Hand-over after the visit to a fruit packhouse

They grade apples and want the first station of the line: a gantry robot that takes full wooden bins off a stack, empties them in a water tank and stacks the empties. Today a forklift driver tips each bin, and bruised fruit costs them money. Other packhouses want the same, so plan on 20 cells a year.

- Bins: 1,200 x 1,000 x 780 mm, up to 600 kg full. They stand on 120 mm feet, with two openings 450 mm wide in each long side. Some bins are only 600 mm high.
- Stacks of three, brought and fetched by forklift at floor level.
- Output: 20 bins an hour.
- The fruit leaves by their flume: 1,700 mm wide inside, floor 800 mm above the hall floor, water 250 mm deep.
- Room: 12 x 3.5 m of floor, 7.2 m clear height. Dry mass below 3.3 t.
- Supplies: 400 V three-phase, 16 A; air at 6 bar; water at 0.3 bar through a DN80 PN 6 flange.
- Wet hall, hosed down daily. No grease or oil may reach the fruit water.
- Forklift entries guarded to ISO 13855. If power or air fails, a lifted bin must stay where it is.

Cost at our works: below €80,000 a cell.

Our shop cuts, folds and welds machines for food plants. The milling machine takes nothing longer than 1 m, and we make no electronics of our own.

## Design

**What the bin asks for**

Twenty bins an hour gives me 180 s each. The fruit has to float out, so the bin must sink, tip and come up again. A tipped bin may float or slide, so it needs holding from above as well as below. The worst load is 600 kg, half on each side of the gripper. Tank, mast and gripper work in or above the fruit water, so they are stainless 304. The portal is painted S235.

**Getting past a stack of three**

A stack on a 130 mm high conveyor reaches 130 + 3 x 780 = 2,470 mm. At the tank the gripper holds the bin's two long sides, so that the bin tips toward the flume. If it kept that direction at the stack, one arm would have to pass over the top. The cradles' lower edges hang at 1,650 mm, so the mast would have to rise 820 mm from there. The head would then run into the carriage, so the runway would have to go up as well, and the cable loop over the mast would reach about 7.7 m under a 7.2 m roof. I turn the gripper by 90 degrees instead: the open jaws pass on both sides of the stack and the head goes over it. Now 200 mm of upward travel is enough. The upper limit sensor trips 50 mm before the end, which leaves a carried bin about 50 mm clear of the two below.

**Runway**

The stations lie 1,950 mm to each side of the tank. For carriage, mast, gripper and bin I allow 1,780 kg, or 4.4 kN a wheel. With posts at the beam ends, 5.4 m apart, the carriage in the middle bends each beam with 4.4 x 2.2 = 9.7 kN m. With the front posts 2,200 mm apart and the ends overhanging, it is 4.4 x (0.35 + 1.35) = 7.5 kN m at a station and 9.2 kN m at the buffers. In a 200 x 100 x 6 box (about 173 cm³) that is 43 and 53 MPa. I take the overhang, which also keeps the posts out of the forklift ways. At a station the loaded carriage then stands 850 mm outside the front posts, so all four feet are anchored.

One 0.75 kW gearmotor turns a cross shaft with a wheel at each end, so the two sides cannot run apart. Two motors would need synchronising. The shaft is 1,280 mm long, too long for our mill, so it has no keyways: a shrink disc holds the gearbox and cross pins hold the wheels. The drive gives 5.1 N m x 20 x 0.85 / 0.07 m = 1.24 kN, but the wheels grip with only about 1 kN. I set the ramps to 0.18 m/s², which asks 320 N. Flags on the rear beam correct any slip.

Each rail is the drilling jig for its own beam. The first and last of its 14 countersunk screws are 5,460 mm apart and would not meet holes drilled separately.

**Lift**

The roof allows a rigid mast, so I need no telescope: a 150 x 150 x 5 tube with 1,750 mm of travel. A chain would lift it too, but goes slack when a bin lands on a stack. A module 6 rack does not. The 4 kW motor gives 26.5 N m x 35 x 0.94 / 0.069 m = 12.6 kN at the 23-tooth pinion, against about 10.4 kN of mast, gripper and bin. The motor brake holds 60 x 35 / 0.069 = 30 kN.

The rack's pitch line lies 169 mm beside the mast's axis. That makes 10.4 x 0.169 = 1.8 kN m, which alone puts 1.9 kN on the guide rollers at each of two levels 940 mm apart; the teeth also push the mast sideways with 10.4 x tan 20° = 3.8 kN. Acetal rollers on eccentric studs let us set the play. If the mast lands on something, the drive could lift the carriage, so four hooks reach under strips on the beams.

**Swivel, jaws and tipping**

These motions only run to an end stop or until they press on the bin, so air cylinders do them. Servo axes would cost more and bring motors under water. Check valves in the ports trap the air in every cylinder if the supply fails.

A 50 x 320 cylinder turns the head on a sealed slewing ring. It gives at least 0.99 kN x 0.16 m = 158 N m. Bringing the full bin (122 kg m²) to 15 degrees/s in half a second takes 64 N m, which leaves about 90 N m for the gripper's own mass and friction.

Each jaw slides on two guide tubes, driven by a 63 x 200 cylinder. The pads press on the bin 1,150 mm below the top of the arm. At 1.68 kN of closing force that is 1.93 kN m, and half the bin's weight, 121 mm inboard, adds 0.36 kN m. The 80 x 80 x 4 arm (28.3 cm³) sees about 81 MPa.

The cradle turns 400 mm above the bin's feet, close to the full bin's centre of gravity. With 40 mm of offset each side needs at most 2.94 kN x 0.04 m = 118 N m. A 63 x 400 cylinder pushes a pin 230 mm out. Its chord over 120 degrees is 2 x 230 x sin 60° = 398 mm. At the ends the lever is 115 mm, so the return pull still gives 193 N m. One valve feeds both tilt cylinders. Two teeth a side enter the foot openings. A lever lays a rod on the rim with about 400 N m / 0.494 m = 0.8 kN, and its range covers bins from 510 to 840 mm high. The pivots run in polymer bushes that need no grease.

**Tank**

The bin tips with its pivot 800 mm above the floor. Its lowest corner swings on 721 mm and clears the tank floor by 36 mm; the top edge swings on 710 mm and clears the back wall by 70 mm. At 120 degrees the upper lip of the mouth stands about 60 mm above the water, so the fruit floats out under it. Six slots in the front wall push water toward the flume.

The walls are 3 mm sheet with box ribs. Plain 6 mm plate for walls and floors would add about 280 kg of stainless and save only some 70 kg of ribs.

**Making twenty a year**

Moulds and castings do not pay at this volume. Frames are sawn tube and laser-cut plate, welded. Shafts, wheels and pins are turned, and liners are milled from acetal. We buy the gearmotors, cylinders, bearings, slewing ring, stack conveyors, mesh panels and all electrical modules. The rack is still one piece of 1,998 mm, too long for our mill: it must be bought ready cut or made as two of 999 mm, with the middle screw, which would sit in the joint, replaced by one on each side.

**Cables, oil and guarding**

Mains and air enter at a box on the right rear post, climb to a tray and reach the carriage through an energy chain. The cabinet rides on the carriage. A second chain serves the mast; cable and hose run down inside it and through the slewing ring to the valves on the head. A drip tray lies under the lift's gearbox and pinion, and a cup under the rack. The cup rises past the tray, so the tray can only begin 190 mm from the mast's axis and by itself would miss some 50 mm of the gearbox. A wing welded beside it takes these: the mast's flange ends 28 mm short of the wing, and the gripper's head stays 58 mm below it. Between cup and tray 10 mm stay open under the pinion; a lip on the tray's wall leans out over them, about 6 mm clear of the rack's teeth. The travel gearbox passes over the tank too, so it has a tray of its own, 8 mm above the hook strip on the front beam.

Light grids guard the forklift ways. Near the stacks the carriage is held to 0.1 m/s. With 1 kN of grip the braking takes 0.18 s, the grid adds 15 ms, and I allow 0.1 s for relay and brake: about 0.3 s in all. ISO 13855 first asks 2,000 x 0.3 = 600 mm; beyond 500 mm it lets me reckon with 1,600 x 0.3 = 480 mm, but never with less than 500 mm. The front fence therefore has four wide bays, and its end posts stand 790 and 830 mm outside the stations. With a post only 370 mm outside, the grid would begin 410 mm from the open gripper.

**Assembly and service**

Tank first, then posts, heads, and beams with their rails. The carriage is built separately: rollers go on the tower, the mast comes up through it, then the pinion slides into mesh and the gearmotor follows. The carriage is hoisted on, the hooks are bolted on, and the gripper is bolted under the mast. For service the mast is lowered and propped, since the brake sits on the lift motor; once the drip tray is off, the gearmotor slides off its shaft and comes down past the mast.

**Check against the brief**

- Payload 600 kg: to be tested. Drives, runway and arms carry it at rest (53 and 81 MPa against a yield of 235 and about 200); the fatigue of their welds must still be worked out, and a proof load must show the rest.
- Stacks of three and 600 mm bins: met.
- 20 bins an hour: to be tested. Travel takes about 41 s, lifting 50 s, turning and tipping 24 s, gripping 9 s. That leaves some 55 s for the fruit to float out, less the time in which forklifts halt the cell, about 13 times an hour; that must still be reckoned in.
- Flume and water connection: met; 1,700 mm wide inside, floor at 800 mm, rim 150 mm above the water, flange DN80 PN 6.
- Floor: met, about 10.8 x 3.1 m. Height: met, 6.5 m with the mast up.
- Dry mass: estimated at 2.6 to 3.0 t; weigh the first cell.
- Supplies: air met, at 6 bar. Power not shown: 6.5 kW leaves out motor losses and the inverters' power factor; the mains current must be added up against 16 A.
- Wet hall, clean water: missed so far. Trays, cup and sealed bearings keep the drives' oil and grease from the water. The tilt and hold-down cylinders, though, dip in with greased rods and need seals that run dry; the 6205 bearings must be ordered sealed; and motors, encoders, braking resistor, inductive sensors, valve island, dump valve, beacon, light grids, operator station, stop button and mains plug still lack a hose-proof class and must be ordered in one. The cabinet's fan and outlet filter are only IP54 by themselves, so each has a hose-proof hood that brings it to IP55. But the hoods throttle the air, and the cabinet's temperature still has to be worked out with them; if it gets too hot, the fan must be a stronger one.
- ISO 13855: to be tested. A stop in 0.3 s asks 500 mm. At the stations the grids stand 540 and 550 mm from the open gripper, and still 510 and 520 mm if the carriage runs on to its overtravel limit 50 mm further out. The 0.1 s for relay and brake is my allowance, so the stopping time must be measured on each cell.
- Bin held without power or air: met for the lift, 30 kN of brake against 10.4. Not shown for jaws and cradles, whose trapped air can leak; test each cell, and add rod locks if a full bin moves.
- €80,000: not costed; parts and hours must be priced before release. Air cylinders, thin ribbed sheet and bought units serve it.

Some weak spots stay open. When the lower buffer is first touched, the bin's feet are only 7 mm above the tank floor, so the limit sensor 50 mm earlier must do the stopping. Tipping needs only 1,200 mm of descent: a second sensor just below that, live only over the tank, must be added. Rail and beam stay a marked pair, so a new rail needs new holes. The beams lean together by an estimated 3.5 mm under load, and the hooks have 5 mm of side play for it; the proof load must show that none rubs when the carriage has drifted to one side.

The model below still has the fan that I chose before the hoods. I will not release it for building until the cabinet's temperature is worked out.

design.py (build123d, millimetres) builds the pieces and their assembly, and ends with product, the parts list, where each made piece names the folder of its shop programs. Its other words: bodies: what moves as one, the first standing still; joins: how the copies of a body hold; joints: a tree, each at 0 in the pose drawn; stops: copies that meet at the end of a range; loops: pins that close a linkage; couples: gears, screws, belts and cables; cables: drawn only; order: each copy with the way it comes from, and how far; show: about six seconds of the product at work; stands: false if it is held, hung or bolted down; mounted: what a wall, door or bench holds; yearly: how many are made in a year; spec: the ratings, loads, sizes and flows of such a product; drives: what moves each axis; tools: tool points with their payload. Part 1 of 6:

FILE: design.py
"""Gantry robot that lifts apple bins off a stack, swivels them square to a water tank, sinks and tips them there, and stacks the empties."""

import math
from collections import defaultdict

from build123d import *


# ---------------------------------------------------------------- sizes
# X runs along the runway, Y toward the flume. Box sections are (width, height, wall), plates (length, width, thickness).

# Screws and bearings
PITCH = {4: 0.7, 5: 0.8, 6: 1.0, 8: 1.25, 10: 1.5, 12: 1.75, 14: 2.0, 16: 2.0, 20: 2.5}
CLEAR = {4: 4.5, 5: 5.5, 6: 6.6, 8: 9, 10: 11, 12: 13.5, 14: 15.5, 16: 17.5, 20: 22}
HEX_HEAD = {8: (13, 5.3), 10: (16, 6.4), 12: (18, 7.5), 14: (21, 8.8), 16: (24, 10)}  # ISO 4017: across flats, height
LOCK_NUT = {8: (6.8, 9.2), 10: (8.4, 11.4), 12: (10.8, 14.4), 16: (14.8, 19.6)}  # ISO 7040: hexagon, whole height
CAP_HEAD = {4: (7, 3), 6: (10, 5), 8: (13, 6), 10: (16, 8)}  # ISO 4762: diameter, key
WASHER = {8: (30, 1.5), 10: (30, 2.5), 12: (50, 3), 16: (40, 6)}  # large washers: outside, thickness
B6205, B2206 = (25, 33.6, 52, 15), (30, 40.4, 62, 20)  # bore, inner ring's rim, outside, width
SENSOR_D, SENSOR_LENGTH, GLAND_D = 18, 70, 20  # threads M18 x 1 and M20 x 1.5
BUFFER, LIFT_BUFFER = (50, 50, 10), (70, 70, 12)  # diameter, height, thread
RIVET_NUT = (9, 14)  # M6: outside, length
EARTH_WASHER, LUG_T, LUG_REACH, LUG_D = (6.4, 11, 0.7), 1, 26, 8  # serrated washer: bore, outside, thickness; ring lug
LEAD = 0.5  # lead-in chamfer
EDGE_BREAK, OPENING = 0.3, 40  # brushed onto sawn ends, onto plates that are too large to tumble, and into their openings from this width
SEAT_GRIP, PLASTIC_GRIP = 0.02, 0.08  # interference on an outer ring: N7 in steel, and in acetal
JOURNAL_GRIP, BUSH_GRIP = 0.01, 0.06  # interference in an inner ring, k6, and round a polymer bush
SLIP, END_FLOAT = 0.03, 1  # play on a bearing's ring that stands still under its load; room behind the drive axle's bearings
CORNER = 1.5  # outer corner radius of a box section, in walls

# Posts and curved heads
POST = (150, 150, 6)
POST_X = {-1: 1100, 1: 1260}  # front and rear pair
POST_Y = 1100
FOOT, ANCHOR_SQUARE = (280, 280, 20), 210
SPLICE, SPLICE_SQUARE, SPLICE_Z, CABLE_WAY = (240, 240, 12), 190, 2920, 90
STUB, STUB_Z, STUB_END = (60, 120, 4), 120, 668
STUB_FLANGE, STUB_BOLTS = (150, 180, 12), (110, 130)
HANDLE_D, HANDLE_SPAN, HANDLE_OUT, HANDLE_R, HANDLE_AT = 12, 110, 45, 20, (45, 2690)
HEAD_R, HEAD_TOP, HEAD_WALL = 320, 3385, 6
SADDLE, SADDLE_Z, SADDLE_SPAN, SADDLE_BOLT_Z = (250, 170, 12), 3307, 200, 3345
SEAT, BEAM_LUG, LUG_SPAN, SEAT_GUSSET = (250, 155, 12), (250, 55, 15), 170, (110, 40, 12)
CRUSH_TUBE = (25, 3.5)  # round each bolt through a beam
BASE_BOX, BASE_BOX_Z, BOX_WALL, BOX_FLOOR, LID_SCREWS = (150, 260, 100), 1500, 4, 12, (130, 240)
BOX_GLANDS = ((1, (-5, 25), 57), (-1, (45, 15, -15, -45), 32), (-1, (45, -15, -45), 60))  # rows: top or bottom, places across, height over the back
INLET_PLUG, INLET_PLUG_AT, REGULATOR_AT, REGULATOR_SCREWS, KNOB_D = 32, (-15, 40), (40, 57), 64, 44
REGULATOR_OUTLET, DUMP_VALVE, AIR_PORT = (42, 26), (50, 70, 44), (13.2, 10, 1.34)  # port G1/4: diameter, length, pitch
BOX_MODULES = {"Main switch": (50, 70, 84, (-15, 55)), "Base terminals": (120, 50, 65, (0, -70))}
POST_EARTH, TANK_EARTH, DECK_EARTH, BOX_EARTH, DOOR_EARTH = (45, 1240), (150, 250), (225, 10), (385, -20), (120, -150)  # earth screws and studs

# Runway
BEAM, BEAM_LENGTH, BEAM_Y, BEAM_TOP = (100, 200, 6), 5570, 600, 3480
BEAM_CAP_T, CAP_BOLTS = 15, (50, 140)
RAIL, RAIL_SCREWS, RAIL_PITCH, RAIL_SINK = (70, 8), 14, 420, 13.5
END_T, END_EAR, END_WING = 20, 205, (150, -25, 85)  # wing: reach, bottom, top
END_TUBE, END_TUBE_LENGTH, END_TUBE_Z = (60, 100, 4), 1080, 3415
EYE, EYE_NOTCH, EYE_SLOT, EYE_Y = (140, 230, 6), (81, 55), (70, 28), (503, 725)
TIE_D, TIE_Z, TIE_OFFSET, TIE_SHORT, TURNBUCKLE = 16, (1270, 2830), 12, 250, 320
TIE_LUG, TIE_EYE, TIE_SLOT = (55, 70, 10), (100, 56, 8), 50
STATION = 1950
FLAG, FLAG_LENGTH, FLAG_Z, FLAG_SPAN = (15, 20), 1200, (3325, 3390, 3455), 500
FLAG_RAIL, FLAG_RAIL_LENGTH, FLAG_RAIL_Z = (40, 25), 1120, 3422
LIMIT_CAM_LENGTH, OVERRUN = 200, 50  # the travel limits trip so far past a station
HOOK_STRIP, HOOK_STRIP_LENGTH, HOOK_STRIP_Z = (15, 12), 5000, 3464
HOLDER, HOLDER_Z = (30, 175, 8), 3392
TRAY, TRAY_LENGTH, TRAY_Y, TRAY_FLOOR, TRAY_SCREWS = (160, 85, 2), 2400, 795, 3400, 124
TRAY_ARM, TRAY_ARM_LENGTH, TRAY_ARM_PITCH, EYE_ARM_X = (60, 40, 6), 235, 1500, 2745
CHAIN, CHAIN_LINK, CHAIN_FIXED, CHAIN_BEND, CHAIN_DRIVER, CHAIN_SCREWS = (100, 40), 60, 100, -1315, 20, 60

# Carriage: x from its own middle
CARRIAGE_X = -300
SIDE_LENGTH, SIDE_Y, SIDE_Z, SIDE_FLANGE, SIDE_T, SIDE_CAP_T = 1188, 660, (3505, 3650), 100, 5, 10
ARCH, ARCH_CROWN, ARCH_END, ARCH_SLOT = (1170, 100, 5), 330, 14, (90, 12, 200, 35)
CHANNEL, CHANNEL_TOP, CHANNEL_X = (60, 100, 5), 3640, (-230, 290)
WHEEL_D, WHEEL_W, WHEEL_Y, WHEEL_X, WHEEL_HUB, WHEEL_COLLAR = 140, 46, 570, 500, (64, 22), (38, 4)
SHAFT_D, WHEEL_PIN, TRAVEL_BOX_Y, SHRINK_DISC = 30, (8, 60), -490, (66, 24)  # cross pins and a shrink disc, since the axle is too long for the mill
HOUSING_D, HOUSING_T, SPIGOT_D, HOUSING_PCD, HOUSING_NOSE, BOSS_T = 104, 10, 72, 88, (30, 6), 12
IDLE_CHEEK_DEEP, IDLE_CHEEK_T, TONGUE_GAP = 115, 6, 0.5  # gap: to the flanges of the cross channel, closed by the weld
KEEPER, KEEPER_REACH, SPACER_D = (44, 26, 6), 40, 32
GUIDE_X, SHELF, SHELF_Z, SHELF_GUSSET, STUD_D, STUD_LENGTH = 360, (100, 45, 10), 3510, (45, 70, 6), 30, 82
STUD_SETTING = (-1, 3)  # a side roller can be set so far in and out
TRAVEL_BOX, TRAVEL_BOX_W, TRAVEL_MOTOR, TRAVEL_MOTOR_AT = (-70, 195, -68, 82), 80, (156, 300), (112, 17)
TRAVEL_TRAY, TRAVEL_TRAY_X, TRAVEL_TRAY_Y, TRAVEL_TRAY_SCREWS, TRAVEL_BOSS = (126, 15, 2), (-580, -298), -481, (-480, -380), 10
TORQUE_ARM, TORQUE_ARM_X, TORQUE_SCREWS = (300, 60, 6), -385, (-510, -380)
RUBBER_BUSH = (20, 40, 10)  # spigot, flange, its thickness
HOOK_T, HOOK_STEM, HOOK_TOE, HOOK_PLAY, HOOK_BOLTS, HOOK_HEAD = 15, 16, 18, (5, 2), (470, 510), 25  # play: sideways, upward
SENSING, LIMIT_LEAD = 10, 50  # gap between a sensor and its flag; how far before its buffer a lift limit trips
STATION_SENSING = 12  # the station sensors pass over the screw heads on their flags
SENSOR_POST, SENSOR_Y, SWITCH_TAB, SENSOR_OUT = (44, 240, 8), 437, (40, 140, 6), 24
LIMIT_BRACKET, LIMIT_BOLTS = (40, 76, 5), (450, 420)  # width, foot, thickness
DRIVER_LENGTH = 290
CABINET, CABINET_WALL, CABINET_Z, DOOR_T = (900, 480, 262), 2, 3910, 18
CABINET_POST, CABINET_POST_AT, CABINET_POST_LENGTH, CABINET_BOLTS = (40, 40, 3), (325, 420), 520, 380
POST_SLEEVE = (14, 2.5)  # round each bolt through a cabinet post
PANEL, PANEL_UP, PANEL_SCREWS, PANEL_STANDOFF = (690, 360, 4), 30, (650, 320), 12
CLIP, CLIP_LOOP, CLIP_FLOOR, POST_CLIPS, DECK_CLIPS, DECK_CLIP_Y = (34, 10, 36), 14, 8, (3760, 3870), (-180, -90, 10, 110), -200  # loop: its distance from the screw
MOTOR_GLANDS, LOW_GLANDS, GLAND_PITCH = (-372, 180), (70, -185), 60  # the first of each row
VENT, VENT_WAY, VENT_SCREWS, FAN_AT, OUTLET_AT, FAN_DEPTH = (160, 160, 10), 120, 140, (335, -110), (-300, 110), 50
VENT_HOOD = (124, 142, 1.5, 45)  # width, height, sheet, depth
RESISTOR, RESISTOR_SCREWS, BEACON_AT = (860, 150, 50), 700, (-400, 200)
MODULES = {  # width, height, depth, place on the panel
    "Lift inverter": (140, 260, 190, (-240, 0)),
    "Travel inverter": (75, 200, 160, (-118, 30)),
    "Breaker": (54, 90, 70, (-40, 90)),
    "Contactor": (45, 80, 90, (25, 90), (80, 90)),
    "Safety relay": (45, 100, 115, (140, 90)),
    "Power supply": (60, 125, 115, (210, 80)),
    "Controller": (160, 100, 75, (15, -70)),
    "Terminal strip": (210, 50, 65, (220, -100)),
}

# Tower and lift drive
DECK_T, DECK_HALF, DECK_BOLTS, DECK_BOLT_IN = 12, 330, (100, 290), 34
TOWER_POST, TOWER_POSTS, TOWER_TOP = (60, 60, 4), ((-75, -120), (55, -120), (-15, 120), (130, 120)), 4450  # top
TOP_PLATE = (-185, 215, 185)  # left, right, half depth
MAST_GAP = 7
ROLLER_D, ROLLER_W, ROLLER_OUT, ECCENTRIC = 100, 60, 60, 1
ROLLER_ASIDE = (21, 38)  # opposite rollers stand to opposite sides, so that each pair bears twist; the one behind the rack is in line with it
ROLLER_LUG, STUD_COLLAR, STUD_SHANK, SPANNER_HOLE = (85, 95, 15), (32, 8), 20, 4
STOP_Y, STOP_X, STRIKER, STRIKER_LENGTH = 42, -120, (50, 100, 4), 90
MODULE, TEETH, BACKLASH, PINION_W, PINION_Z = 6, 23, 0.6, 50, 3430
LIFT_SHAFT_D, LIFT_JOURNAL, LIFT_COLLAR, LIFT_SHAFT_Y = 50, 40, (60, 10), (-335, 156)
PINION_HUB, LIFT_KEY, LIFT_KEY_Y, SHAFT_CAP = (80, 50), (14, 9, 90, 5.5), -270, (66, 8)
HANGER_T, HANGER_Y, HANGER_R, HANGER_BORE, GEARBOX_SQUARE = 15, (-190, 90), ((110, 60), (70, 14)), (155, 48), 144
LIFT_BOX, LIFT_MOTOR, ENCODER = (200, 210, 150), (210, 428), (58, 45, 72)
DRIP_TRAY, DRIP_X, DRIP_Y, DRIP_SCREWS, DRIP_DROP = (190, 20, 2), 285, (-380, 180), 100, 132
DRIP_WING, DRIP_WING_Y, DRIP_LIP, DRIP_LIP_Y = (70, 20, 2), (-380, -170), (15, 54, 12), (-90, -15)  # lip: foot, leaning part, its lean in degrees
MAST_CHAIN, MAST_CHAIN_X, MAST_CHAIN_Y, MAST_CHAIN_BEND_Z, MAST_CHAIN_SCREWS = (60, 30), (-170, -10), 260, 3470, 84
CHAIN_WAY = 44  # cable hole at each end of the mast chain

# Flanged bearing unit UCF208
UCF_A = 130  # side of the flange
UCF_W = 100  # hub diameter at the flange
UCF_E = 102  # bolt spacing
UCF_HOLE = 16  # bolt hole
UCF_G = 16  # flange thickness
UCF_HUB = 36  # height of the housing
UCF_I = 21  # height of the bearing's middle
UCF_BORE = 40  # shaft diameter
UCF_SEAT = 80  # ball seat of the insert
UCF_B = 49.2  # inner ring's length
UCF_SHORT = 19  # inner ring from the middle to its short end
UCF_BO = 21  # insert's outer ring width
UCF_RIM = 51.8  # inner ring's outside
UCF_GRUB = 8  # two grub screws, 120 degrees apart
UCF_KEY = 4  # hexagon key for them
UCF_END = 8  # grub screws from the long end

# Mast
MAST, LIFT_UP, LIFT_DOWN = (150, 150, 5), 200, 1550  # the lower buffer takes the mast just before the bin would strike the tank's floor
MAST_FLANGE, MAST_PORT = (280, 280, 20), (40, 70)
MAST_LID_T, MAST_CAP_T, MAST_CAP_REACH, LID_SQUARE, MAST_WAY = 15, 15, 320, 96, 70
RACK, RACK_TEETH, RACK_TIP, RACK_Y, RACK_SCREWS, RACK_SCREW_PITCH, RACK_SCREW_X = (50, 40), 106, 175, -52, 13, 160, 140
SPINE, RACK_BELOW, RACK_DOWEL, RACK_DOWELS = (80, 12), 16, (12, 50), (0, 4, 7, 11)  # dowels: the bolts that they follow
DRIP_CUP, DRIP_CUP_H = (60, 60, 3), 25

# Swivel: turned by 90 degrees, the open jaws pass on both sides of a stack
SWIVEL, SWIVEL_STROKE = 90, 320
SLEW, SLEW_RACE, SLEW_STEP, SLEW_PCD, SLEW_SCREWS, SLEW_SINK = (143, 249, 34), 196, 4, (165, 227), 12, (17.5, 10)  # slewing ring: bore, outside, height
SWIVEL_ARM, SWIVEL_ARM_AT, SWIVEL_EAR = (60, 40, 3), (-125, 80), (220, 80)
SWIVEL_LUG, SWIVEL_COLLAR = (110, 50, 12), (24, 4)

# Gripper head and jaws
HEAD_Z, GUIDE, GUIDE_LENGTH, GUIDE_Y = 2960, (80, 80, 5), 1180, 150
WEB, WEB_X, WEB_BELOW, HEAD_PLATE = (430, 123, 12), 85, 65, (280, 430, 20)
SLEEVE, SLEEVE_X, JAW_STROKE = (100, 100, 5), (110, 670), 200
LINER, LINER_SCREW, PLUG, PLUG_PIN, SLIDE_PLAY = (60, 4), 35, (50, 40), 22, 0.8
LINER_HOLE, PLUG_HOLE, PLUG_BORE = 10.4, 8.2, (50, 8)
SEAM_RELIEF = (16, 1.5, 8)  # for the weld bead inside a tube: width, depth, radius
JAW_END_T, JAW_BASE, JAW_LIP, JAW_BOLTS, JAW_COVER = 10, (300, 500, 10), (245, 80), (240, 452), (400, 300, 3)
ARM_PLATE_T, EXTENSION_D, TOMMY_HOLE = 12, 28, 8
ROD_NECK, ROD_FLOAT = 20, (3, 1)  # the jaw floats on its piston rod, across and along, with room for the plate's rolling tolerance and its paint
BOX_SHELF, JUNCTION_BOX, JUNCTION_Y, BOX_SCREWS = (200, 240, 5), (250, 170, 90), -325, 120
HEIGHT_SENSOR_AT = (50, -215)
VALVE_PLATE, VALVES, VALVE_SCREWS, VALVE_PITCH, VALVE_PORTS = (200, 100, 8), (190, 60, 70), 142, 20, 24
VALVE_ROW = ("left jaw", "tilt", "swivel", "hold-down", "right jaw")
CYLINDERS = {63: (75, 121, 40, 56.5, 45), 50: (65, 106, 33, 46.5, 40)}  # ISO 15552: side, length less stroke, cap, screw square, collar
ROD_D, ROD_OUT, ROD_THREAD, REAR_EYE, ROD_EYE, EYE_W, PIN_D = 20, 37, 32, 32, 77, 21, 16

# Arms and cradles: (y, z) from the tilt pivot
BIN, BIN_Z, BIN_FOOT, BIN_BOARD, BIN_BLOCK = (1000, 1200, 780), 1600, 120, 20, 100
ARM, ARM_X, PIVOT_Z, ARM_BELOW, ARM_GUSSET = (80, 80, 4), 571, 2000, 55, (150, 110, 6)
PIVOT_D, PIVOT_BOSS, PIVOT_BUSH, PRESS_BUSH = 35, (50, 85), (39, 26, 47, 2), (44, 10, 52, 2)  # bush: outside, length, flange, its thickness
BUSH_RING = (58, 10)
TILT_LEVER, TILT_START, TILT, TILT_STROKE, FORK_T = 230, 60, 120, 400, 8
CRADLE_GAP, CRADLE_T = 90, 6
CRADLE = ((-500, -350, 20), (520, -350, 20), (520, -270, 20), (250, -250, 80), (130, 60, 60), (425, 165, 30), (425, 255, 30), (-80, 250, 40), (-150, 20, 300), (-500, -270, 20))
CRADLE_TUBE, CRADLE_TUBE_Y = (90, 50, 3), (-375, 505)
TOOTH, TOOTH_LENGTH, TOOTH_Y, TOOTH_BEVEL = (80, 60, 4), 120, 430, 30
PAD, PAD_AT, PAD_SCREWS, PAD_SINK = (500, 50, 20), (-20, -262), 200, 15.5
TOOTH_STAY = (200, 50, 15)  # ties the front tooth to the cradle's tube, which must end short of the arm
PRESS_PIVOT, PRESS_ROD_Y, PRESS_EYE, PRESS_ANCHOR, PRESS_STROKE, PRESS_RANGE = (380, 210), -80, (480, -160), (-75, -190), 250, (-8, 32)
PRESS_SHAFT_D, PRESS_HUB, PRESS_ROD, PRESS_ARM_T, PRESS_ARM_X, PIN_HEAD, CROSS_PIN = 40, (60, 80), (20, 240), 10, 509, 4, 16

# Tank with the mouth of the flume, the stack conveyors and the fence
TANK_HALF, TANK_Y, TANK_T, TANK_RIM, FLUME_END, FLUME_Z = 850, (-880, 780), 3, 1200, 1600, 800
RIM, RIB, RIB_Z, SILL_Y, FLUME_LEG = (40, 40, 2), (60, 40, 2), 650, (-780, -415, -50, 315, 680), (800, 1540)
LOW_RIB_Z, FRONT_SILL_Z = 370, 300
OUTRIGGER_T, OUTRIGGER_H = 8, 330
INLET, INLET_R, INLET_Z = (150, 280), 4, 720
ELBOW_R, TEE_REACH = 114, 86  # EN 10253 fittings, DN80
SUPPLY_DROP, SUPPLY_REACH, SUPPLY_PIPE, SUPPLY_R = 130, 800, (90, 4.3), 60
JETS, JET_PITCH, JET_Z, JET_SLOT = 6, 265, 930, (200, 30)
PIPE, PIPE_FLANGE, DRAIN_AT = (88.9, 3, 110), (190, 150, 15), (500, 105)  # DN80, drilled to EN 1092-1 PN 6
FLANGE_HOLE, INLET_OUT, DRAIN_VALVE_W = 18, 98, 46
CONVEYOR_LENGTH, CONVEYOR_TOP, CONVEYOR_RAIL, CONVEYOR_CHAIN, CONVEYOR_FOOT = 3270, 130, (110, 100), (26, 10), (120, 200, 12)
CONVEYOR_FEET, CONVEYOR_TIES, CONVEYOR_TIE = (200, 1600, 3000), (400, 1400, 2800), 60
STACK_GUIDE, STACK_PLAY, STACK_STOP = (6, 20), 5, (30, 60)  # guide and stop: thickness, height over the chains
CONVEYOR_SHAFT, CONVEYOR_MOTOR = (40, 70), (140, 300)  # shaft: diameter, height
FENCE_POST, FENCE_H, FENCE_Y, FENCE_X = (50, 50, 3), 2170, 1310, (-2740, -1360, 20, 1400, 2780)
REAR_FENCE_X, FORKLIFT_WAY, MESH_BAYS = (1460, 2840, 4040, 5240), 2580, (1380, 1200)
FENCE_FOOT, FENCE_ANCHORS, MESH_Z, MESH_FRAME = (160, 80, 12), 116, (150, 2150), 20
MESH_PITCH, MESH_WIRE = 100, 3
MESH_SCREW_X, MESH_SCREW_Z, LIGHT_BAR = 12, (300, 2000), (20, 30)
STATION_BOX, STATION_AT, STATION_LUG_X, STATION_SCREWS, SCREEN = (270, 330, 110), (-1460, 1230), 100, 380, (125, 100, 2)
STATION_SLOPE, BEZEL, SCREEN_UP, BUTTON_ROW, BUTTON_PITCH, STATION_GLAND = 7, (180, 150, 5), 30, -100, 65, (40, 20)

# Worked out from the above
RAIL_TOP = BEAM_TOP + RAIL[1]
BEAM_Z = BEAM_TOP - BEAM[1] / 2
BEAM_END = BEAM_LENGTH / 2 + BEAM_CAP_T
BEAM_OUT, BEAM_IN, BEAM_BOTTOM = BEAM_Y + BEAM[0] / 2, BEAM_Y - BEAM[0] / 2, BEAM_TOP - BEAM[1]
POST_LENGTH = SPLICE_Z - SPLICE[2] - FOOT[2]
HEAD_RISE = HEAD_TOP - SPLICE_Z - SPLICE[2]
HEAD_REACH = POST_Y + POST[1] / 2 - BEAM_OUT - SADDLE[2]
STUB_LENGTH = POST_Y - POST[1] / 2 - STUB_END - STUB_FLANGE[2]
TIE_X = POST_X[1] - POST[0] / 2 - TIE_LUG[0]
TIE_LENGTH = math.hypot(2 * TIE_X, TIE_Z[1] - TIE_Z[0])
TIE_LONG = round(TIE_LENGTH - 2 * TIE_SLOT - TIE_SHORT - TURNBUCKLE, 1)
RAIL_SCREW_X = [(k - (RAIL_SCREWS - 1) / 2) * RAIL_PITCH for k in range(RAIL_SCREWS)]
FLAG_FACE = BEAM_IN - FLAG_RAIL[0] - HOLDER[2] - FLAG[0]
AXLE_Z = RAIL_TOP + WHEEL_D / 2
SHAFT_HALF = WHEEL_Y + WHEEL_W + WHEEL_COLLAR[1] + B2206[3]
SPIGOT_LENGTH = SIDE_Y - SHAFT_HALF + B2206[3]
IDLE_CHEEK_Y = SIDE_Y - SIDE_FLANGE
TRAVEL = BEAM_END - BUFFER[1] - SIDE_LENGTH / 2 - SIDE_CAP_T
CHAIN_Z = (TRAY_FLOOR + CHAIN[1] / 2, SIDE_Z[1] + TRAY_ARM[1] + CHAIN[1] / 2)
DECK_X = (CHANNEL_X[0] - CHANNEL[0], CHANNEL_X[1] + CHANNEL[0])
DECK_BOLT_X = (CHANNEL_X[0] - DECK_BOLT_IN, CHANNEL_X[1] + DECK_BOLT_IN)
DECK_TOP = CHANNEL_TOP + DECK_T
CHANNEL_Z = CHANNEL_TOP - CHANNEL[1] / 2
LIMIT_REACH = LIFT_BUFFER[1] + LIMIT_LEAD
LIMIT_Z = CHANNEL_TOP - CHANNEL[1] - LIMIT_REACH
LIMIT_Y = STOP_Y + STRIKER[0] / 2 + SENSING
OVERTRAVEL_Y = FLAG_RAIL[0] + SENSING - BEAM_IN
CABINET_X = CABINET_POST_AT[0] + CABINET_POST[0] / 2
ROLLER_AT = MAST[0] / 2 + ROLLER_D / 2
TOOTH_PITCH = math.pi * MODULE
RACK_LENGTH = RACK_TEETH * TOOTH_PITCH
RACK_Z = PINION_Z - RACK_BELOW * TOOTH_PITCH
PINION_KEY_Y = RACK_Y - PINION_HUB[1] / 2
PINION_X = RACK_TIP - MODULE + MODULE * TEETH / 2
HEAD_PLATE_Z = HEAD_Z - WEB_BELOW + WEB[1]
HEAD_PLATE_TOP = HEAD_PLATE_Z + HEAD_PLATE[2]
MAST_Z = HEAD_PLATE_TOP + SLEW[2] + MAST_FLANGE[2]
SWIVEL_CLOSED = REAR_EYE + CYLINDERS[50][1] + SWIVEL_STROKE + ROD_OUT + ROD_EYE
SWIVEL_PIN = (-SWIVEL_STROKE / 2, SWIVEL_STROKE / 2, (HEAD_PLATE_TOP + MAST_Z) / 2)
SWIVEL_ANCHOR = (SWIVEL_PIN[0] - SWIVEL_CLOSED, *SWIVEL_PIN[1:])
DRIP_CUP_AT = (RACK_TIP - RACK[0] / 2, RACK_Y)
MAST_TOP = TOWER_TOP + DECK_T + LIFT_BUFFER[1] + LIFT_DOWN + STRIKER[1]
MAST_LENGTH = MAST_TOP - MAST_LID_T - MAST_Z
JAW_BASE_X = SLEEVE_X[1] + JAW_END_T - JAW_BASE[0] / 2
ARM_TOP = HEAD_Z - SLEEVE[1] / 2 - JAW_BASE[2] - ARM_PLATE_T
JAW_CYLINDER_X = WEB_X + WEB[2] / 2 + CYLINDERS[63][1] + JAW_STROKE
EXTENSION_LENGTH = SLEEVE_X[1] - JAW_CYLINDER_X - ROD_OUT
# Liners and plugs are milled to suit the tubes as measured, with this play; a jaw's two sleeves are welded while they sit on the guide tubes
LINER_BODY, LINER_FLANGE = (SLEEVE[0] - 2 * SLEEVE[2] - SLIDE_PLAY / 2, 4), (SLEEVE[0], CORNER * SLEEVE[2])  # size, corner radius
LINER_BORE = (GUIDE[0] + SLIDE_PLAY, CORNER * GUIDE[2])
PLUG_HEAD, PLUG_SPIGOT = (SLEEVE[0] - 2 * SLEEVE[2] - SLIDE_PLAY, 4), (GUIDE[0] - 2 * GUIDE[2] - SLIDE_PLAY / 2, 4)
CRADLE_W = CRADLE_GAP + 2 * CRADLE_T
FORK_W = EYE_W + 1 + 2 * FORK_T
TILT_PIN = (TILT_LEVER * math.cos(math.radians(TILT_START)), TILT_LEVER * math.sin(math.radians(TILT_START)))
TILT_CLOSED = REAR_EYE + CYLINDERS[63][1] + TILT_STROKE + ROD_OUT + ROD_EYE
TILT_ANCHOR = (TILT_PIN[0], TILT_PIN[1] + TILT_CLOSED)
PRESS_CLOSED = REAR_EYE + CYLINDERS[50][1] + PRESS_STROKE + ROD_OUT + ROD_EYE
PRESS_TIP = (PRESS_ROD_Y, BIN_Z + BIN[2] + PRESS_ROD[0] / 2 - PIVOT_Z)
TOOTH_Z = BIN_Z + BIN_FOOT - TOOTH[1] / 2 - PIVOT_Z
TANK_FLOOR = RIB[1] + TANK_T
TANK_OUT = TANK_HALF + TANK_T
INLET_X, INLET_Y, TEE_Z = ELBOW_R + TEE_REACH, TANK_Y[0] - TANK_T - INLET_OUT, INLET_Z - ELBOW_R
SIDE_RIM_LENGTH, FRONT_RIM_HALF = FLUME_END - TANK_Y[0] + TANK_T + RIM[0] / 2, TANK_OUT + RIM[0] / 2
CONVEYOR_X, STRAND_Y = STATION - BIN[1] / 2, (BIN[0] - BIN_BLOCK) / 2
CONVEYOR_SHAFT_X = CONVEYOR_LENGTH - CONVEYOR_SHAFT[1]
CONVEYOR_ANCHORS = [(x, s * (STRAND_Y - CONVEYOR_RAIL[0])) for x in CONVEYOR_FEET for s in (-1, 1)]
GRID_Y = (FENCE_POST[1] + LIGHT_BAR[1]) / 2 - FENCE_Y
END_FENCE_X = {-1: FENCE_X[0] - FORKLIFT_WAY, 1: FENCE_X[-1] + FORKLIFT_WAY}
END_FENCE_Y = [GRID_Y + MESH_SCREW_X + sum(MESH_BAYS[:k]) for k in range(3)]

RIGHT, LEFT, BACK, FRONT, UP, DOWN = (Vector(*v) for v in ((1, 0, 0), (-1, 0, 0), (0, 1, 0), (0, -1, 0), (0, 0, 1), (0, 0, -1)))
ON_BASE = (Align.CENTER, Align.CENTER, Align.MIN)
CUT = Mode.SUBTRACT
STATION_FACE = Pos(0, 0, STATION_BOX[2]) * Rot(-STATION_SLOPE, 0, 0)
STOP_SEAT = Plane(STATION_FACE * Pos(0, BUTTON_ROW, 0))


# ---------------------------------------------------------------- features
def at(point, axis=UP, across=None):
    """A place whose z runs along axis and whose x runs across."""
    return Location(Plane(point, x_dir=across or (BACK if abs(axis.X) > 0.99 else RIGHT), z_dir=axis))


def upright(point, along):
    """The place of a standing plate: its x runs along, its y up."""
    return at(point, along.cross(UP), along)


def square(a, b=None):
    return [(i * a / 2, j * (b or a) / 2) for i in (-1, 1) for j in (-1, 1)]


def circle_of(count, diameter):
    return [(diameter / 2 * math.cos(math.tau * k / count), diameter / 2 * math.sin(math.tau * k / count)) for k in range(count)]


def holes(diameter, *points):
    """Round holes in the sketch at hand."""
    with Locations(*points):
        Circle(diameter / 2, mode=CUT)


def drill(diameter, depth, along, *points):
    """Holes that enter the part at hand at these points."""
    with Locations(*[at(p, along) for p in points]):
        Cylinder(diameter / 2, depth, align=ON_BASE, mode=CUT)


def tap(size, depth, along, point, pitch=None):
    """A blind thread, with its core hole three pitches deeper and the drill's point."""
    pitch = pitch or PITCH[size]
    core = round(size - pitch, 1)
    drill(size, depth, along, point)
    drill(core, depth + 3 * pitch, along, point)
    with Locations(at(Vector(point) + along * (depth + 3 * pitch), along)):
        Cone(core / 2, 0, 0.3 * core, align=ON_BASE, mode=CUT)


def post(diameter, length, along, *points):
    """Round bosses that grow from these points."""
    with Locations(*[at(p, along) for p in points]):
        Cylinder(diameter / 2, length, align=ON_BASE)


def block(xs, ys, zs, mode=Mode.ADD):
    with Locations((sum(xs) / 2, sum(ys) / 2, sum(zs) / 2)):
        Box(*(abs(b - a) for a, b in (xs, ys, zs)), mode=mode)


def break_edges(plate, opening=OPENING):
    """On both faces of a flat plate: its outline and its openings, but not the holes for screws and pins."""
    faces = plate.faces().filter_by(Plane.XY)
    openings = [wire for face in faces for wire in face.inner_wires() if wire.bounding_box().size.X >= opening]
    chamfer([edge for wire in [face.outer_wire() for face in faces] + openings for edge in wire.edges()], EDGE_BREAK)


def break_folded_edges(sheet, t, size):
    """Round the rim of a folded sheet. Size 0 leaves it as it is cut."""
    across = sheet.edges().filter_by(lambda edge: math.isclose(edge.length, t))
    rim = sheet.faces().filter_by(lambda face: any(edge in across for edge in face.edges()))
    if size:
        chamfer([edge for edge in rim.edges() if edge not in across], size)


def break_ends(stock):
    """The square ends of a tube or bar that runs along z, inside and out."""
    chamfer(stock.faces().filter_by(Plane.XY).edges(), EDGE_BREAK)


def corner_r(wall):
    return CORNER * wall


def rounded(width, height, radius=0):
    with BuildSketch() as face:
        RectangleRounded(width, height, radius) if radius else Rectangle(width, height)
    return face.sketch


def box_section(width, height, wall):
    with BuildSketch() as section:
        RectangleRounded(width, height, corner_r(wall))
        RectangleRounded(width - 2 * wall, height - 2 * wall, corner_r(wall) - wall, mode=CUT)
    return section.sketch


def outline(*corners):
    """A face through (x, y) or (x, y, radius)."""
    with BuildSketch() as face:
        with BuildLine():
            Polyline(*[c[:2] for c in corners], close=True)
        make_face()
        for x, y, radius in (c for c in corners if len(c) == 3):
            fillet(face.vertices().sort_by_distance((x, y, 0))[0], radius)
    return Face(face.face().outer_wire()) if face.face().normal_at().Z > 0 else -face.face()


def link(length, r0, r1):
    """A lever's face: a round end at the origin, another at length along x."""
    lean = (r0 - r1) / length
    rise = math.sqrt(1 - lean**2)
    with BuildSketch() as face:
        Polygon((r0 * lean, -r0 * rise), (length + r1 * lean, -r1 * rise), (length + r1 * lean, r1 * rise), (r0 * lean, r0 * rise), align=None)
        Circle(r0)
        with Locations((length, 0)):
            Circle(r1)
    return face.sketch


def angle_section(leg, flange, t, radius):
    """A folded angle: the outer corner at the origin, the leg down, the flange along x."""
    return outline((0, -leg), (t, -leg), (t, -t, radius), (flange, -t), (flange, 0), (0, 0, radius + t))


def channel_section(width, depth, t, radius=None):
    """A folded channel that lies on its back."""
    a, r = width / 2, radius or t
    return outline((-a, depth), (-a, 0, r + t), (a, 0, r + t), (a, depth), (a - t, depth), (a - t, t, r), (t - a, t, r), (t - a, depth))


def turned(*points):
    """Half a section about z, through (diameter, z)."""
    return Plane.XZ * outline(*[(d / 2, z) for d, z in points])


def sleeve_section(outside, bore, length):
    c = LEAD
    return turned((bore + 2 * c, 0), (outside - 2 * c, 0), (outside, c), (outside, length - c), (outside - 2 * c, length), (bore + 2 * c, length), (bore, length - c), (bore, c))


def hub_keyway(bore, key, z0, z1):
    block((0, bore / 2 + key[1] - key[3] + 0.3), (-key[0] / 2, key[0] / 2), (z0, z1), CUT)


def key_seat(shaft, key, z):
    with BuildSketch(Plane((shaft / 2 - key[3], 0, z), x_dir=UP, z_dir=RIGHT)) as seat:
        SlotOverall(key[2], key[0])
    return seat.sketch


# ---------------------------------------------------------------- posts and curved heads
def make_post():
    with BuildPart() as tube:
        extrude(box_section(*POST), POST_LENGTH)
        drill(6, POST[2], FRONT, *[(0, POST[1] / 2, BASE_BOX_Z - FOOT[2] + s * (BASE_BOX[1] / 2 + 12)) for s in (-1, 1)])
        drill(6, POST[2], FRONT, (POST_EARTH[0], POST[1] / 2, POST_EARTH[1] - FOOT[2]))
    return tube.part


def make_foot_plate():
    with BuildPart() as plate:
        with BuildSketch():
            RectangleRounded(*FOOT[:2], 20)
            holes(CLEAR[20], *square(ANCHOR_SQUARE), (0, 0))
        extrude(amount=FOOT[2] / 2, both=True)
    return plate.part


def make_splice_flange():
    with BuildPart() as plate:
        with BuildSketch():
            RectangleRounded(*SPLICE[:2], 22)
            holes(CLEAR[16], *square(SPLICE_SQUARE))
            holes(CABLE_WAY, (0, 0))
        extrude(amount=SPLICE[2] / 2, both=True)
    return plate.part


def make_stub():
    with BuildPart() as tube:
        extrude(box_section(*STUB), STUB_LENGTH)
    return tube.part


def make_stub_flange():
    with BuildPart() as plate:
        with BuildSketch():
            RectangleRounded(*STUB_FLANGE[:2], 15)
            holes(CLEAR[12], *square(*STUB_BOLTS), (0, 0))
        extrude(amount=STUB_FLANGE[2] / 2, both=True)
    return plate.part


def make_handle():
    with BuildPart() as rod:
        with BuildLine() as path:
            FilletPolyline((-HANDLE_SPAN / 2, 0, 0), (-HANDLE_SPAN / 2, 0, HANDLE_OUT), (HANDLE_SPAN / 2, 0, HANDLE_OUT), (HANDLE_SPAN / 2, 0, 0), radius=HANDLE_R)
        with BuildSketch(Plane((-HANDLE_SPAN / 2, 0, 0))):
            Circle(HANDLE_D / 2)
        sweep(path=path.line)
    return rod.part


def make_head_cheek():
    """Origin: the outer edge, on the splice flange."""
    deep = POST[1]
    with BuildPart() as plate:
        extrude(outline((0, 0), (deep, 0), (deep, HEAD_RISE - deep, HEAD_R - deep), (HEAD_REACH, HEAD_RISE - deep), (HEAD_REACH, HEAD_RISE), (0, HEAD_RISE, HEAD_R)), HEAD_WALL / 2, both=True)
        break_edges(plate)
    return plate.part


def make_outer_strip():
    with BuildPart() as strip:
        extrude(angle_section(HEAD_RISE, HEAD_REACH, HEAD_WALL, HEAD_R - HEAD_WALL), POST[0] / 2 - HEAD_WALL, both=True)
    return strip.part


def make_inner_strip():
    inset = POST[1] - HEAD_WALL
    with BuildPart() as strip:
        extrude(angle_section(HEAD_RISE - inset, HEAD_REACH - inset, HEAD_WALL, HEAD_R - POST[1]), POST[0] / 2 - HEAD_WALL, both=True)
    return strip.part


def make_saddle():
    with BuildPart() as plate:
        with BuildSketch():
            RectangleRounded(*SADDLE[:2], 25)
            holes(CLEAR[16], *[(s * SADDLE_SPAN / 2, SADDLE_BOLT_Z - SADDLE_Z) for s in (-1, 1)])
        extrude(amount=SADDLE[2] / 2, both=True)
    return plate.part


def make_seat():
    a = SEAT[0] / 2
    with BuildPart() as plate:
        with BuildSketch():
            add(outline((-a, 0), (a, 0), (a, SEAT[1], 20), (-a, SEAT[1], 20)))
            holes(CLEAR[12], *[(s * LUG_SPAN / 2, SEAT[1] - BEAM_LUG[1] / 2) for s in (-1, 1)])
        extrude(amount=SEAT[2] / 2, both=True)
    return plate.part


def make_seat_gusset():
    a, b, t = SEAT_GUSSET
    with BuildPart() as plate:
        extrude(outline((0, 0), (0, -b), (t, -b), (a, -t), (a, 0)), t / 2, both=True)
    return plate.part


def make_tie_lug():
    reach, width, t = TIE_LUG
    with BuildPart() as plate:
        with BuildSketch():
            add(outline((-reach, -width / 2), (width / 2, -width / 2, 30), (width / 2, width / 2, 30), (-reach, width / 2)))
            holes(CLEAR[16], (0, 0))
        extrude(amount=t / 2, both=True)
    return plate.part


def make_tie_eye():
    reach, width, t = TIE_EYE
    a, b = width / 2, TIE_D / 2
    with BuildPart() as plate:
        with BuildSketch():
            add(outline((-a, -a, 25), (reach, -a, 8), (reach, -b), (TIE_SLOT, -b), (TIE_SLOT, b), (reach, b), (reach, a, 8), (-a, a, 25)))
            holes(CLEAR[16], (0, 0))
        extrude(amount=t / 2, both=True)
    return plate.part


def make_long_tie_rod():
    with BuildPart() as rod:
        Cylinder(TIE_D / 2, TIE_LONG, align=ON_BASE)
    return rod.part


def make_short_tie_rod():
    with BuildPart() as rod:
        Cylinder(TIE_D / 2, TIE_SHORT, align=ON_BASE)
    return rod.part


# ---------------------------------------------------------------- runway
def beam(side):
    """Along z; its y is up. The rear beam has its heads further apart. After welding, the rail is clamped on and these holes are drilled through its own; the two stay a pair."""
    with BuildPart() as tube:
        extrude(box_section(*BEAM), BEAM_LENGTH / 2, both=True)
        drill(6, BEAM[2], FRONT, *[(0, BEAM[1] / 2, x) for x in RAIL_SCREW_X])
        drill(CRUSH_TUBE[0], BEAM[0], RIGHT, *[(-BEAM[0] / 2, SADDLE_BOLT_Z - BEAM_Z, s * POST_X[side] + k * SADDLE_SPAN / 2) for s in (-1, 1) for k in (-1, 1)])
    return tube.part


def make_crush_tube():
    with BuildPart() as tube:
        Cylinder(CRUSH_TUBE[0] / 2, BEAM[0])
        Cylinder(CRUSH_TUBE[0] / 2 - CRUSH_TUBE[1], BEAM[0], mode=CUT)
    return tube.part


def make_front_beam():
    return beam(-1)


def make_rear_beam():
    return beam(1)


def make_beam_cap():
    with BuildPart() as plate:
        with BuildSketch():
            RectangleRounded(*BEAM[:2], corner_r(BEAM[2]))
            holes(12, *square(*CAP_BOLTS))
        extrude(amount=BEAM_CAP_T / 2, both=True)
    return plate.part


def make_beam_lug():
    a, b = BEAM_LUG[0] / 2, BEAM_LUG[1]
    with BuildPart() as plate:
        with BuildSketch():
            add(outline((-a, 0), (a, 0), (a, b, 20), (-a, b, 20)))
            holes(CLEAR[12], *[(s * LUG_SPAN / 2, b / 2) for s in (-1, 1)])
        extrude(amount=BEAM_LUG[2] / 2, both=True)
    return plate.part


def make_rail():
    with BuildPart() as bar:
        Box(*RAIL, BEAM_LENGTH)
        break_ends(bar)
        with Locations(*[at((0, RAIL[1] / 2, x), BACK) for x in RAIL_SCREW_X]):
            CounterSinkHole(CLEAR[6] / 2, RAIL_SINK / 2, RAIL[1], 90)  # ISO 10642 M6
    return bar.part


def make_end_plate():
    """Origin on the beam's axis; the ear carries the buffer, the wing the end tube."""
    a, b = BEAM[0] / 2, BEAM[1] / 2
    reach, low, high = END_WING
    with BuildPart() as plate:
        with BuildSketch():
            add(outline((-a, -b, 10), (a + 15, -b, 20), (reach, low, 15), (reach, high), (a, high), (a, END_EAR), (-a, END_EAR)))
            with Locations((0, END_EAR)):
                Circle(a)
            holes(CLEAR[12], *square(*CAP_BOLTS))
            holes(CLEAR[10], (0, END_EAR))
        extrude(amount=END_T / 2, both=True)
        break_edges(plate)
    return plate.part


def make_end_tube():
    with BuildPart() as tube:
        extrude(box_section(*END_TUBE), END_TUBE_LENGTH / 2, both=True)
    return tube.part


def make_lifting_eye():
    """Straddles a tube, whose top is y = 0."""
    a, b, drop = EYE[0] / 2, EYE_NOTCH[0] / 2, EYE_NOTCH[1]
    top = EYE[1] - drop
    with BuildPart() as plate:
        with BuildSketch():
            add(outline((-a, -drop, 6), (-b, -drop, 6), (-b, 0), (b, 0), (b, -drop, 6), (a, -drop, 6), (a, top, 45), (-a, top, 45)))
            with Locations((0, top - 36)):
                SlotOverall(*EYE_SLOT, mode=CUT)
        extrude(amount=EYE[2] / 2, both=True)
    return plate.part


def make_flag_rail():
    with BuildPart() as bar:
        Box(*FLAG_RAIL, FLAG_RAIL_LENGTH)
        break_ends(bar)
        drill(8, FLAG_RAIL[0], RIGHT, *[(-FLAG_RAIL[0] / 2, 0, k * FLAG_SPAN) for k in (-1, 0, 1)])
    return bar.part


def make_limit_cam():
    with BuildPart() as bar:
        Box(*FLAG_RAIL, LIMIT_CAM_LENGTH)
        break_ends(bar)
    return bar.part


def make_hook_strip():
    with BuildPart() as bar:
        Box(*HOOK_STRIP, HOOK_STRIP_LENGTH)
        break_ends(bar)
    return bar.part


def make_flag_holder():
    with BuildPart() as plate:
        with BuildSketch():
            RectangleRounded(*HOLDER[:2], 5)
            holes(CLEAR[8], (0, FLAG_RAIL_Z - HOLDER_Z))
            holes(6, *[(0, z - HOLDER_Z) for z in FLAG_Z])
        extrude(amount=HOLDER[2] / 2, both=True)
    return plate.part


def make_flag_bar():
    with BuildPart() as bar:
        Box(*FLAG, FLAG_LENGTH)
        break_ends(bar)
        drill(CLEAR[6], FLAG[0], RIGHT, *[(-FLAG[0] / 2, 0, k * FLAG_SPAN) for k in (-1, 0, 1)])
    return bar.part


def make_tray_arm():
    with BuildPart() as tube:
        extrude(box_section(*TRAY_ARM), TRAY_ARM_LENGTH)
        break_ends(tube)
        drill(6, TRAY_ARM[2], FRONT, *[(0, TRAY_ARM[1] / 2, TRAY_Y - BEAM_OUT + s * TRAY_SCREWS / 2) for s in (-1, 1)])
    return tube.part


def make_tray(edge_break=EDGE_BREAK):
    with BuildPart() as sheet:
        extrude(channel_section(*TRAY, 1.5 * TRAY[2]), TRAY_LENGTH / 2, both=True)
        break_folded_edges(sheet, TRAY[2], edge_break)
        drill(CLEAR[6], TRAY[2], BACK, *[(s * TRAY_SCREWS / 2, 0, k * TRAY_ARM_PITCH / 2) for s in (-1, 1) for k in (-1, 1)])
        drill(CLEAR[8], TRAY[2], BACK, *[(s * CHAIN_SCREWS / 2, 0, CHAIN_FIXED - TRAY_LENGTH / 2) for s in (-1, 1)])
    return sheet.part


# ---------------------------------------------------------------- carriage
def carriage_side(hand, edge_break):
    """Along z, the outer top corner at the origin; hand is the way of the idle wheel."""
    low = AXLE_Z - SIDE_Z[1]
    with BuildPart() as sheet:
        extrude(angle_section(SIDE_Z[1] - SIDE_Z[0], SIDE_FLANGE, SIDE_T, SIDE_T), SIDE_LENGTH / 2, both=True)
        break_folded_edges(sheet, SIDE_T, edge_break)
        drill(SPIGOT_D + 1, SIDE_T, RIGHT, (0, low, -hand * WHEEL_X))
        drill(CLEAR[6], SIDE_T, RIGHT, *[(0, low + v, u - hand * WHEEL_X) for u, v in circle_of(6, HOUSING_PCD)])
        drill(B6205[0], SIDE_T, RIGHT, (0, low, hand * WHEEL_X))
        drill(CLEAR[8], SIDE_T, RIGHT, (0, low + KEEPER_REACH, hand * WHEEL_X))
    return sheet.part


def make_front_side(edge_break=EDGE_BREAK):
    return carriage_side(1, edge_break)


def make_rear_side(edge_break=EDGE_BREAK):
    return carriage_side(-1, edge_break)


def make_arch():
    a, b = ARCH[0] / 2, ARCH_CROWN / 2
    with BuildPart() as plate:
        with BuildSketch():
            add(outline((-a, 0), (a, 0), (a, ARCH_END, ARCH[2]), (b, ARCH[1], 600), (-b, ARCH[1], 600), (-a, ARCH_END, ARCH[2])))
            with Locations(*[(s * ARCH_SLOT[2], ARCH_SLOT[3]) for s in (-1, 1)]):
                SlotOverall(*ARCH_SLOT[:2], mode=CUT)
            holes(CLEAR[8], *[(u, v + ARCH[1] / 2) for u, v in square(44, 34)])
        extrude(amount=ARCH[2] / 2, both=True)
        break_edges(plate, opening=0)  # its holes lie open too
    return plate.part


def make_side_cap():
    deep = SIDE_Z[1] - SIDE_Z[0]
    with BuildPart() as plate:
        extrude(outline((0, -deep, 10), (SIDE_FLANGE, -deep, 20), (SIDE_FLANGE, 0), (0, 0, 2 * SIDE_T)), SIDE_CAP_T / 2, both=True)
    return plate.part


def make_cross_channel(edge_break=EDGE_BREAK):
    """Lies on its back; the flange at +x is the top. At each end it has holes for the torque arm, a hook and a limit bracket."""
    flange, deep, t = CHANNEL
    with BuildPart() as sheet:
        extrude(channel_section(deep, flange, t), SIDE_Y - SIDE_T, both=True)
        break_folded_edges(sheet, t, edge_break)
        drill(CLEAR[12], t, LEFT, *[(deep / 2, DECK_BOLT_IN, s * y) for s in (-1, 1) for y in (*DECK_BOLTS, -TRAVEL_BOX_Y)])
        drill(CLEAR[12], t, BACK, *[(0, 0, s * y) for s in (-1, 1) for y in HOOK_BOLTS])
        drill(CLEAR[8], t, RIGHT, *[(-deep / 2, DECK_BOLT_IN, s * y) for s in (-1, 1) for y in LIMIT_BOLTS])
    return sheet.part


def make_hook():
    """Holds the carriage down: its toe runs under the strip on the beam. Its x is the robot's y, its origin at the height of the bolts."""
    front, toe = BEAM_IN - HOOK_STRIP[0] - HOOK_PLAY[0], HOOK_STRIP_Z - HOOK_STRIP[1] / 2 - HOOK_PLAY[1] - CHANNEL_Z
    back, tip, heel, a = front - HOOK_STEM, BEAM_IN - HOOK_PLAY[0], HOOK_BOLTS[0] - HOOK_HEAD, HOOK_HEAD
    with BuildPart() as plate:
        with BuildSketch():
            add(outline((heel, a, 10), (heel, -a, 10), (back, RAIL_TOP - CHANNEL_Z, 20), (back, toe - HOOK_TOE, 6), (tip, toe - HOOK_TOE, 6), (tip, toe), (front, toe, 3), (front, a, 10)))
            holes(CLEAR[12], *[(y, 0) for y in HOOK_BOLTS])
        extrude(amount=HOOK_T / 2, both=True)
    return plate.part


def make_bearing_boss():
    with BuildPart() as ring:
        revolve(sleeve_section(HOUSING_D, SPIGOT_D, BOSS_T))
        drill(6, BOSS_T, UP, *[(u, v, 0) for u, v in circle_of(6, HOUSING_PCD)])
    return ring.part

def make_bearing_housing():
    """The flange's seat is z = 0, the spigot points down. It slips over a bearing that is already on the axle."""
    d, end, c = SPIGOT_D - 0.06, -SPIGOT_LENGTH, LEAD
    bore, seat, nose = B2206[2] + SLIP, end + B2206[3] + END_FLOAT, HOUSING_T + HOUSING_NOSE[1]
    with BuildPart() as housing:
        revolve(turned((0, nose), (HOUSING_NOSE[0] - 2, nose), (HOUSING_NOSE[0], nose - 1), (HOUSING_NOSE[0], HOUSING_T), (HOUSING_D - 2, HOUSING_T), (HOUSING_D, HOUSING_T - 1), (HOUSING_D, 0), (d, 0), (d, end + 1),
                       (d - 2, end), (bore + 2 * c, end), (bore, end + c), (bore, seat), (50, seat), (50, -4), (0, -4)))
        drill(CLEAR[6], HOUSING_T, UP, *[(u, v, 0) for u, v in circle_of(6, HOUSING_PCD)])
    return housing.part


def make_drive_axle():
    """One length of ground shaft, k6; its z is the robot's y."""
    d, a = SHAFT_D + JOURNAL_GRIP, SHAFT_HALF
    with BuildPart() as axle:
        revolve(turned((0, -a), (d - 2 * LEAD, -a), (d, LEAD - a), (d, a - LEAD), (d - 2 * LEAD, a), (0, a)))
        drill(WHEEL_PIN[0], d, RIGHT, *[(-d / 2, 0, s * (WHEEL_Y - WHEEL_HUB[1] / 2)) for s in (-1, 1)])
    return axle.part


def make_drive_wheel():
    """The tread runs from z = 0 up; hub below, bearing collar above."""
    (hub, reach), (collar, out), c = WHEEL_HUB, WHEEL_COLLAR, LEAD
    top, bore = WHEEL_W + out, SHAFT_D + 0.04
    with BuildPart() as wheel:
        revolve(turned((bore + 2 * c, -reach), (hub - 2, -reach), (hub, 1 - reach), (hub, 0), (WHEEL_D - 4, 0), (WHEEL_D, 2), (WHEEL_D, WHEEL_W - 2), (WHEEL_D - 4, WHEEL_W), (collar, WHEEL_W), (collar, top),
                       (bore + 2 * c, top), (bore, top - c), (bore, c - reach)))
        drill(WHEEL_PIN[0], hub, RIGHT, (-hub / 2, 0, -reach / 2))
    return wheel.part


def wheel_section(diameter, width, grip):
    """A wheel with a seat for a 6205 bearing on each side."""
    seat, deep, c = B6205[2] - grip, B6205[3], LEAD
    return turned((seat + 2 * c, 0), (diameter - 4, 0), (diameter, 2), (diameter, width - 2), (diameter - 4, width), (seat + 2 * c, width), (seat, width - c), (seat, width - deep), (seat - 6, width - deep), (seat - 6, deep), (seat, deep), (seat, c))


def make_idle_wheel():
    with BuildPart() as wheel:
        revolve(wheel_section(WHEEL_D, WHEEL_W, SEAT_GRIP))
    return wheel.part


def make_idle_cheek():
    """Spans from the side's cap to the cross channel. Its tongue is welded into the channel, so that the open side does not twist under the wheel."""
    flange, deep, t = CHANNEL
    top, end = SIDE_Z[1] - SIDE_T - AXLE_Z, SIDE_LENGTH / 2 - WHEEL_X
    web, mouth, bottom = CHANNEL_X[1] + t - WHEEL_X, CHANNEL_X[1] + flange + TONGUE_GAP - WHEEL_X, top - IDLE_CHEEK_DEEP
    low, high = (CHANNEL_Z - AXLE_Z + s * (deep / 2 - t - TONGUE_GAP) for s in (-1, 1))
    with BuildPart() as plate:
        with BuildSketch():
            add(outline((mouth, top), (mouth, high), (web, high, t), (web, low, t), (mouth, low), (mouth + flange, bottom, 20), (end, bottom), (end, top)))
            holes(B6205[0], (0, 0))
        extrude(amount=IDLE_CHEEK_T / 2, both=True)
    return plate.part


def make_idle_axle():
    d, length = B6205[0] - 0.02, SIDE_FLANGE + KEEPER[2] + 3
    with BuildPart() as axle:
        revolve(turned((0, 0), (d - 1, 0), (d, LEAD), (d, length - 2), (d - 2, length), (0, length)))
    return axle.part


def make_axle_keeper():
    with BuildPart() as plate:
        with BuildSketch():
            add(link(KEEPER_REACH, KEEPER[0] / 2, KEEPER[1] / 2))
            holes(B6205[0] + 0.2, (0, 0))
            holes(CLEAR[8], (KEEPER_REACH, 0))
        extrude(amount=KEEPER[2] / 2, both=True)
    return plate.part


def make_outer_spacer():
    with BuildPart() as ring:
        revolve(sleeve_section(SPACER_D, B6205[0] + 0.2, SIDE_Y - SIDE_T - WHEEL_Y - WHEEL_W - 0.3))
    return ring.part


def make_inner_spacer():
    with BuildPart() as ring:
        revolve(sleeve_section(SPACER_D, B6205[0] + 0.2, WHEEL_Y - IDLE_CHEEK_Y - IDLE_CHEEK_T))
    return ring.part


def make_guide_shelf():
    a, b = SHELF[0] / 2, SHELF[1]
    with BuildPart() as plate:
        with BuildSketch():
            add(outline((-a, 0), (a, 0), (a, b, 3), (-a, b, 3)))
            with Locations((0, BEAM_OUT + B6205[2] / 2 - SIDE_Y + sum(STUD_SETTING) / 2)):
                SlotCenterToCenter(STUD_SETTING[1] - STUD_SETTING[0], CLEAR[12], rotation=90, mode=CUT)
        extrude(amount=SHELF[2] / 2, both=True)
    return plate.part


def make_guide_gusset():
    a, b, t = SHELF_GUSSET
    with BuildPart() as plate:
        extrude(outline((0, 0), (a, 0), (a, b, 38), (0, b)), t / 2, both=True)
    return plate.part


def make_side_stud():
    """Its shoulder is z = 0; the bearing sits on the lower end."""
    journal, end, top = B6205[0] + JOURNAL_GRIP, -STUD_LENGTH - B6205[3], SHELF[2] + 18
    with BuildPart() as stud:
        revolve(turned((0, end), (journal - 1, end), (journal, end + LEAD), (journal, -STUD_LENGTH), (STUD_D, -STUD_LENGTH), (STUD_D, 0), (12, 0), (12, top - 1.2), (9.6, top), (0, top)))
        tap(8, 18, UP, (0, 0, end))
    return stud.part


def make_torque_arm():
    with BuildPart() as plate:
        with BuildSketch():
            RectangleRounded(*TORQUE_ARM[:2], 12)
            holes(CLEAR[10], *[(x - TORQUE_ARM_X, 0) for x in TORQUE_SCREWS])
            holes(RUBBER_BUSH[0], (DECK_BOLT_X[0] - TORQUE_ARM_X, 0))
        extrude(amount=TORQUE_ARM[2] / 2, both=True)
    return plate.part


def make_sensor_post():
    a, top = SENSOR_POST[0] / 2, CHANNEL_TOP - CHANNEL[1]
    with BuildPart() as plate:
        with BuildSketch():
            add(outline((-a, 0), (-a, -SENSOR_POST[1], 10), (a, -SENSOR_POST[1], 10), (a, 0)))
            holes(SENSOR_D, *[(0, z - top) for z in FLAG_Z])
        extrude(amount=SENSOR_POST[2] / 2, both=True)
    return plate.part


def make_switch_tab():
    a = SWITCH_TAB[0] / 2
    with BuildPart() as plate:
        with BuildSketch():
            add(outline((-a, 0), (-a, -SWITCH_TAB[1], 8), (a, -SWITCH_TAB[1], 8), (a, 0)))
            holes(SENSOR_D, (0, -LIMIT_REACH))
        extrude(amount=SWITCH_TAB[2] / 2, both=True)
    return plate.part


def make_limit_bracket():
    """Its foot lies under y = 0 and points along x."""
    width, foot, t = LIMIT_BRACKET
    with BuildPart() as sheet:
        extrude(angle_section(SWITCH_TAB[1], foot, t, t), width / 2, both=True)
        drill(CLEAR[8], t, FRONT, *[(-y - OVERTRAVEL_Y - SENSOR_OUT, 0, 0) for y in LIMIT_BOLTS])
        drill(SENSOR_D, t, RIGHT, (0, -LIMIT_REACH, 0))
    return sheet.part


def make_chain_driver():
    with BuildPart() as tube:
        extrude(box_section(*TRAY_ARM), DRIVER_LENGTH)
        break_ends(tube)
        drill(6, TRAY_ARM[2], FRONT, *[(0, TRAY_ARM[1] / 2, TRAY_Y - IDLE_CHEEK_Y + s * CHAIN_SCREWS / 2) for s in (-1, 1)])
    return tube.part


def make_cabinet_post():
    with BuildPart() as tube:
        extrude(box_section(*CABINET_POST), CABINET_POST_LENGTH)
        break_ends(tube)
        drill(POST_SLEEVE[0], CABINET_POST[0], RIGHT, *[(-CABINET_POST[0] / 2, 0, CABINET_Z - CHANNEL_TOP + s * CABINET_BOLTS / 2) for s in (-1, 1)])
        drill(4, CABINET_POST[2], RIGHT, *[(-CABINET_POST[0] / 2, 0, z - CHANNEL_TOP) for z in POST_CLIPS])
    return tube.part
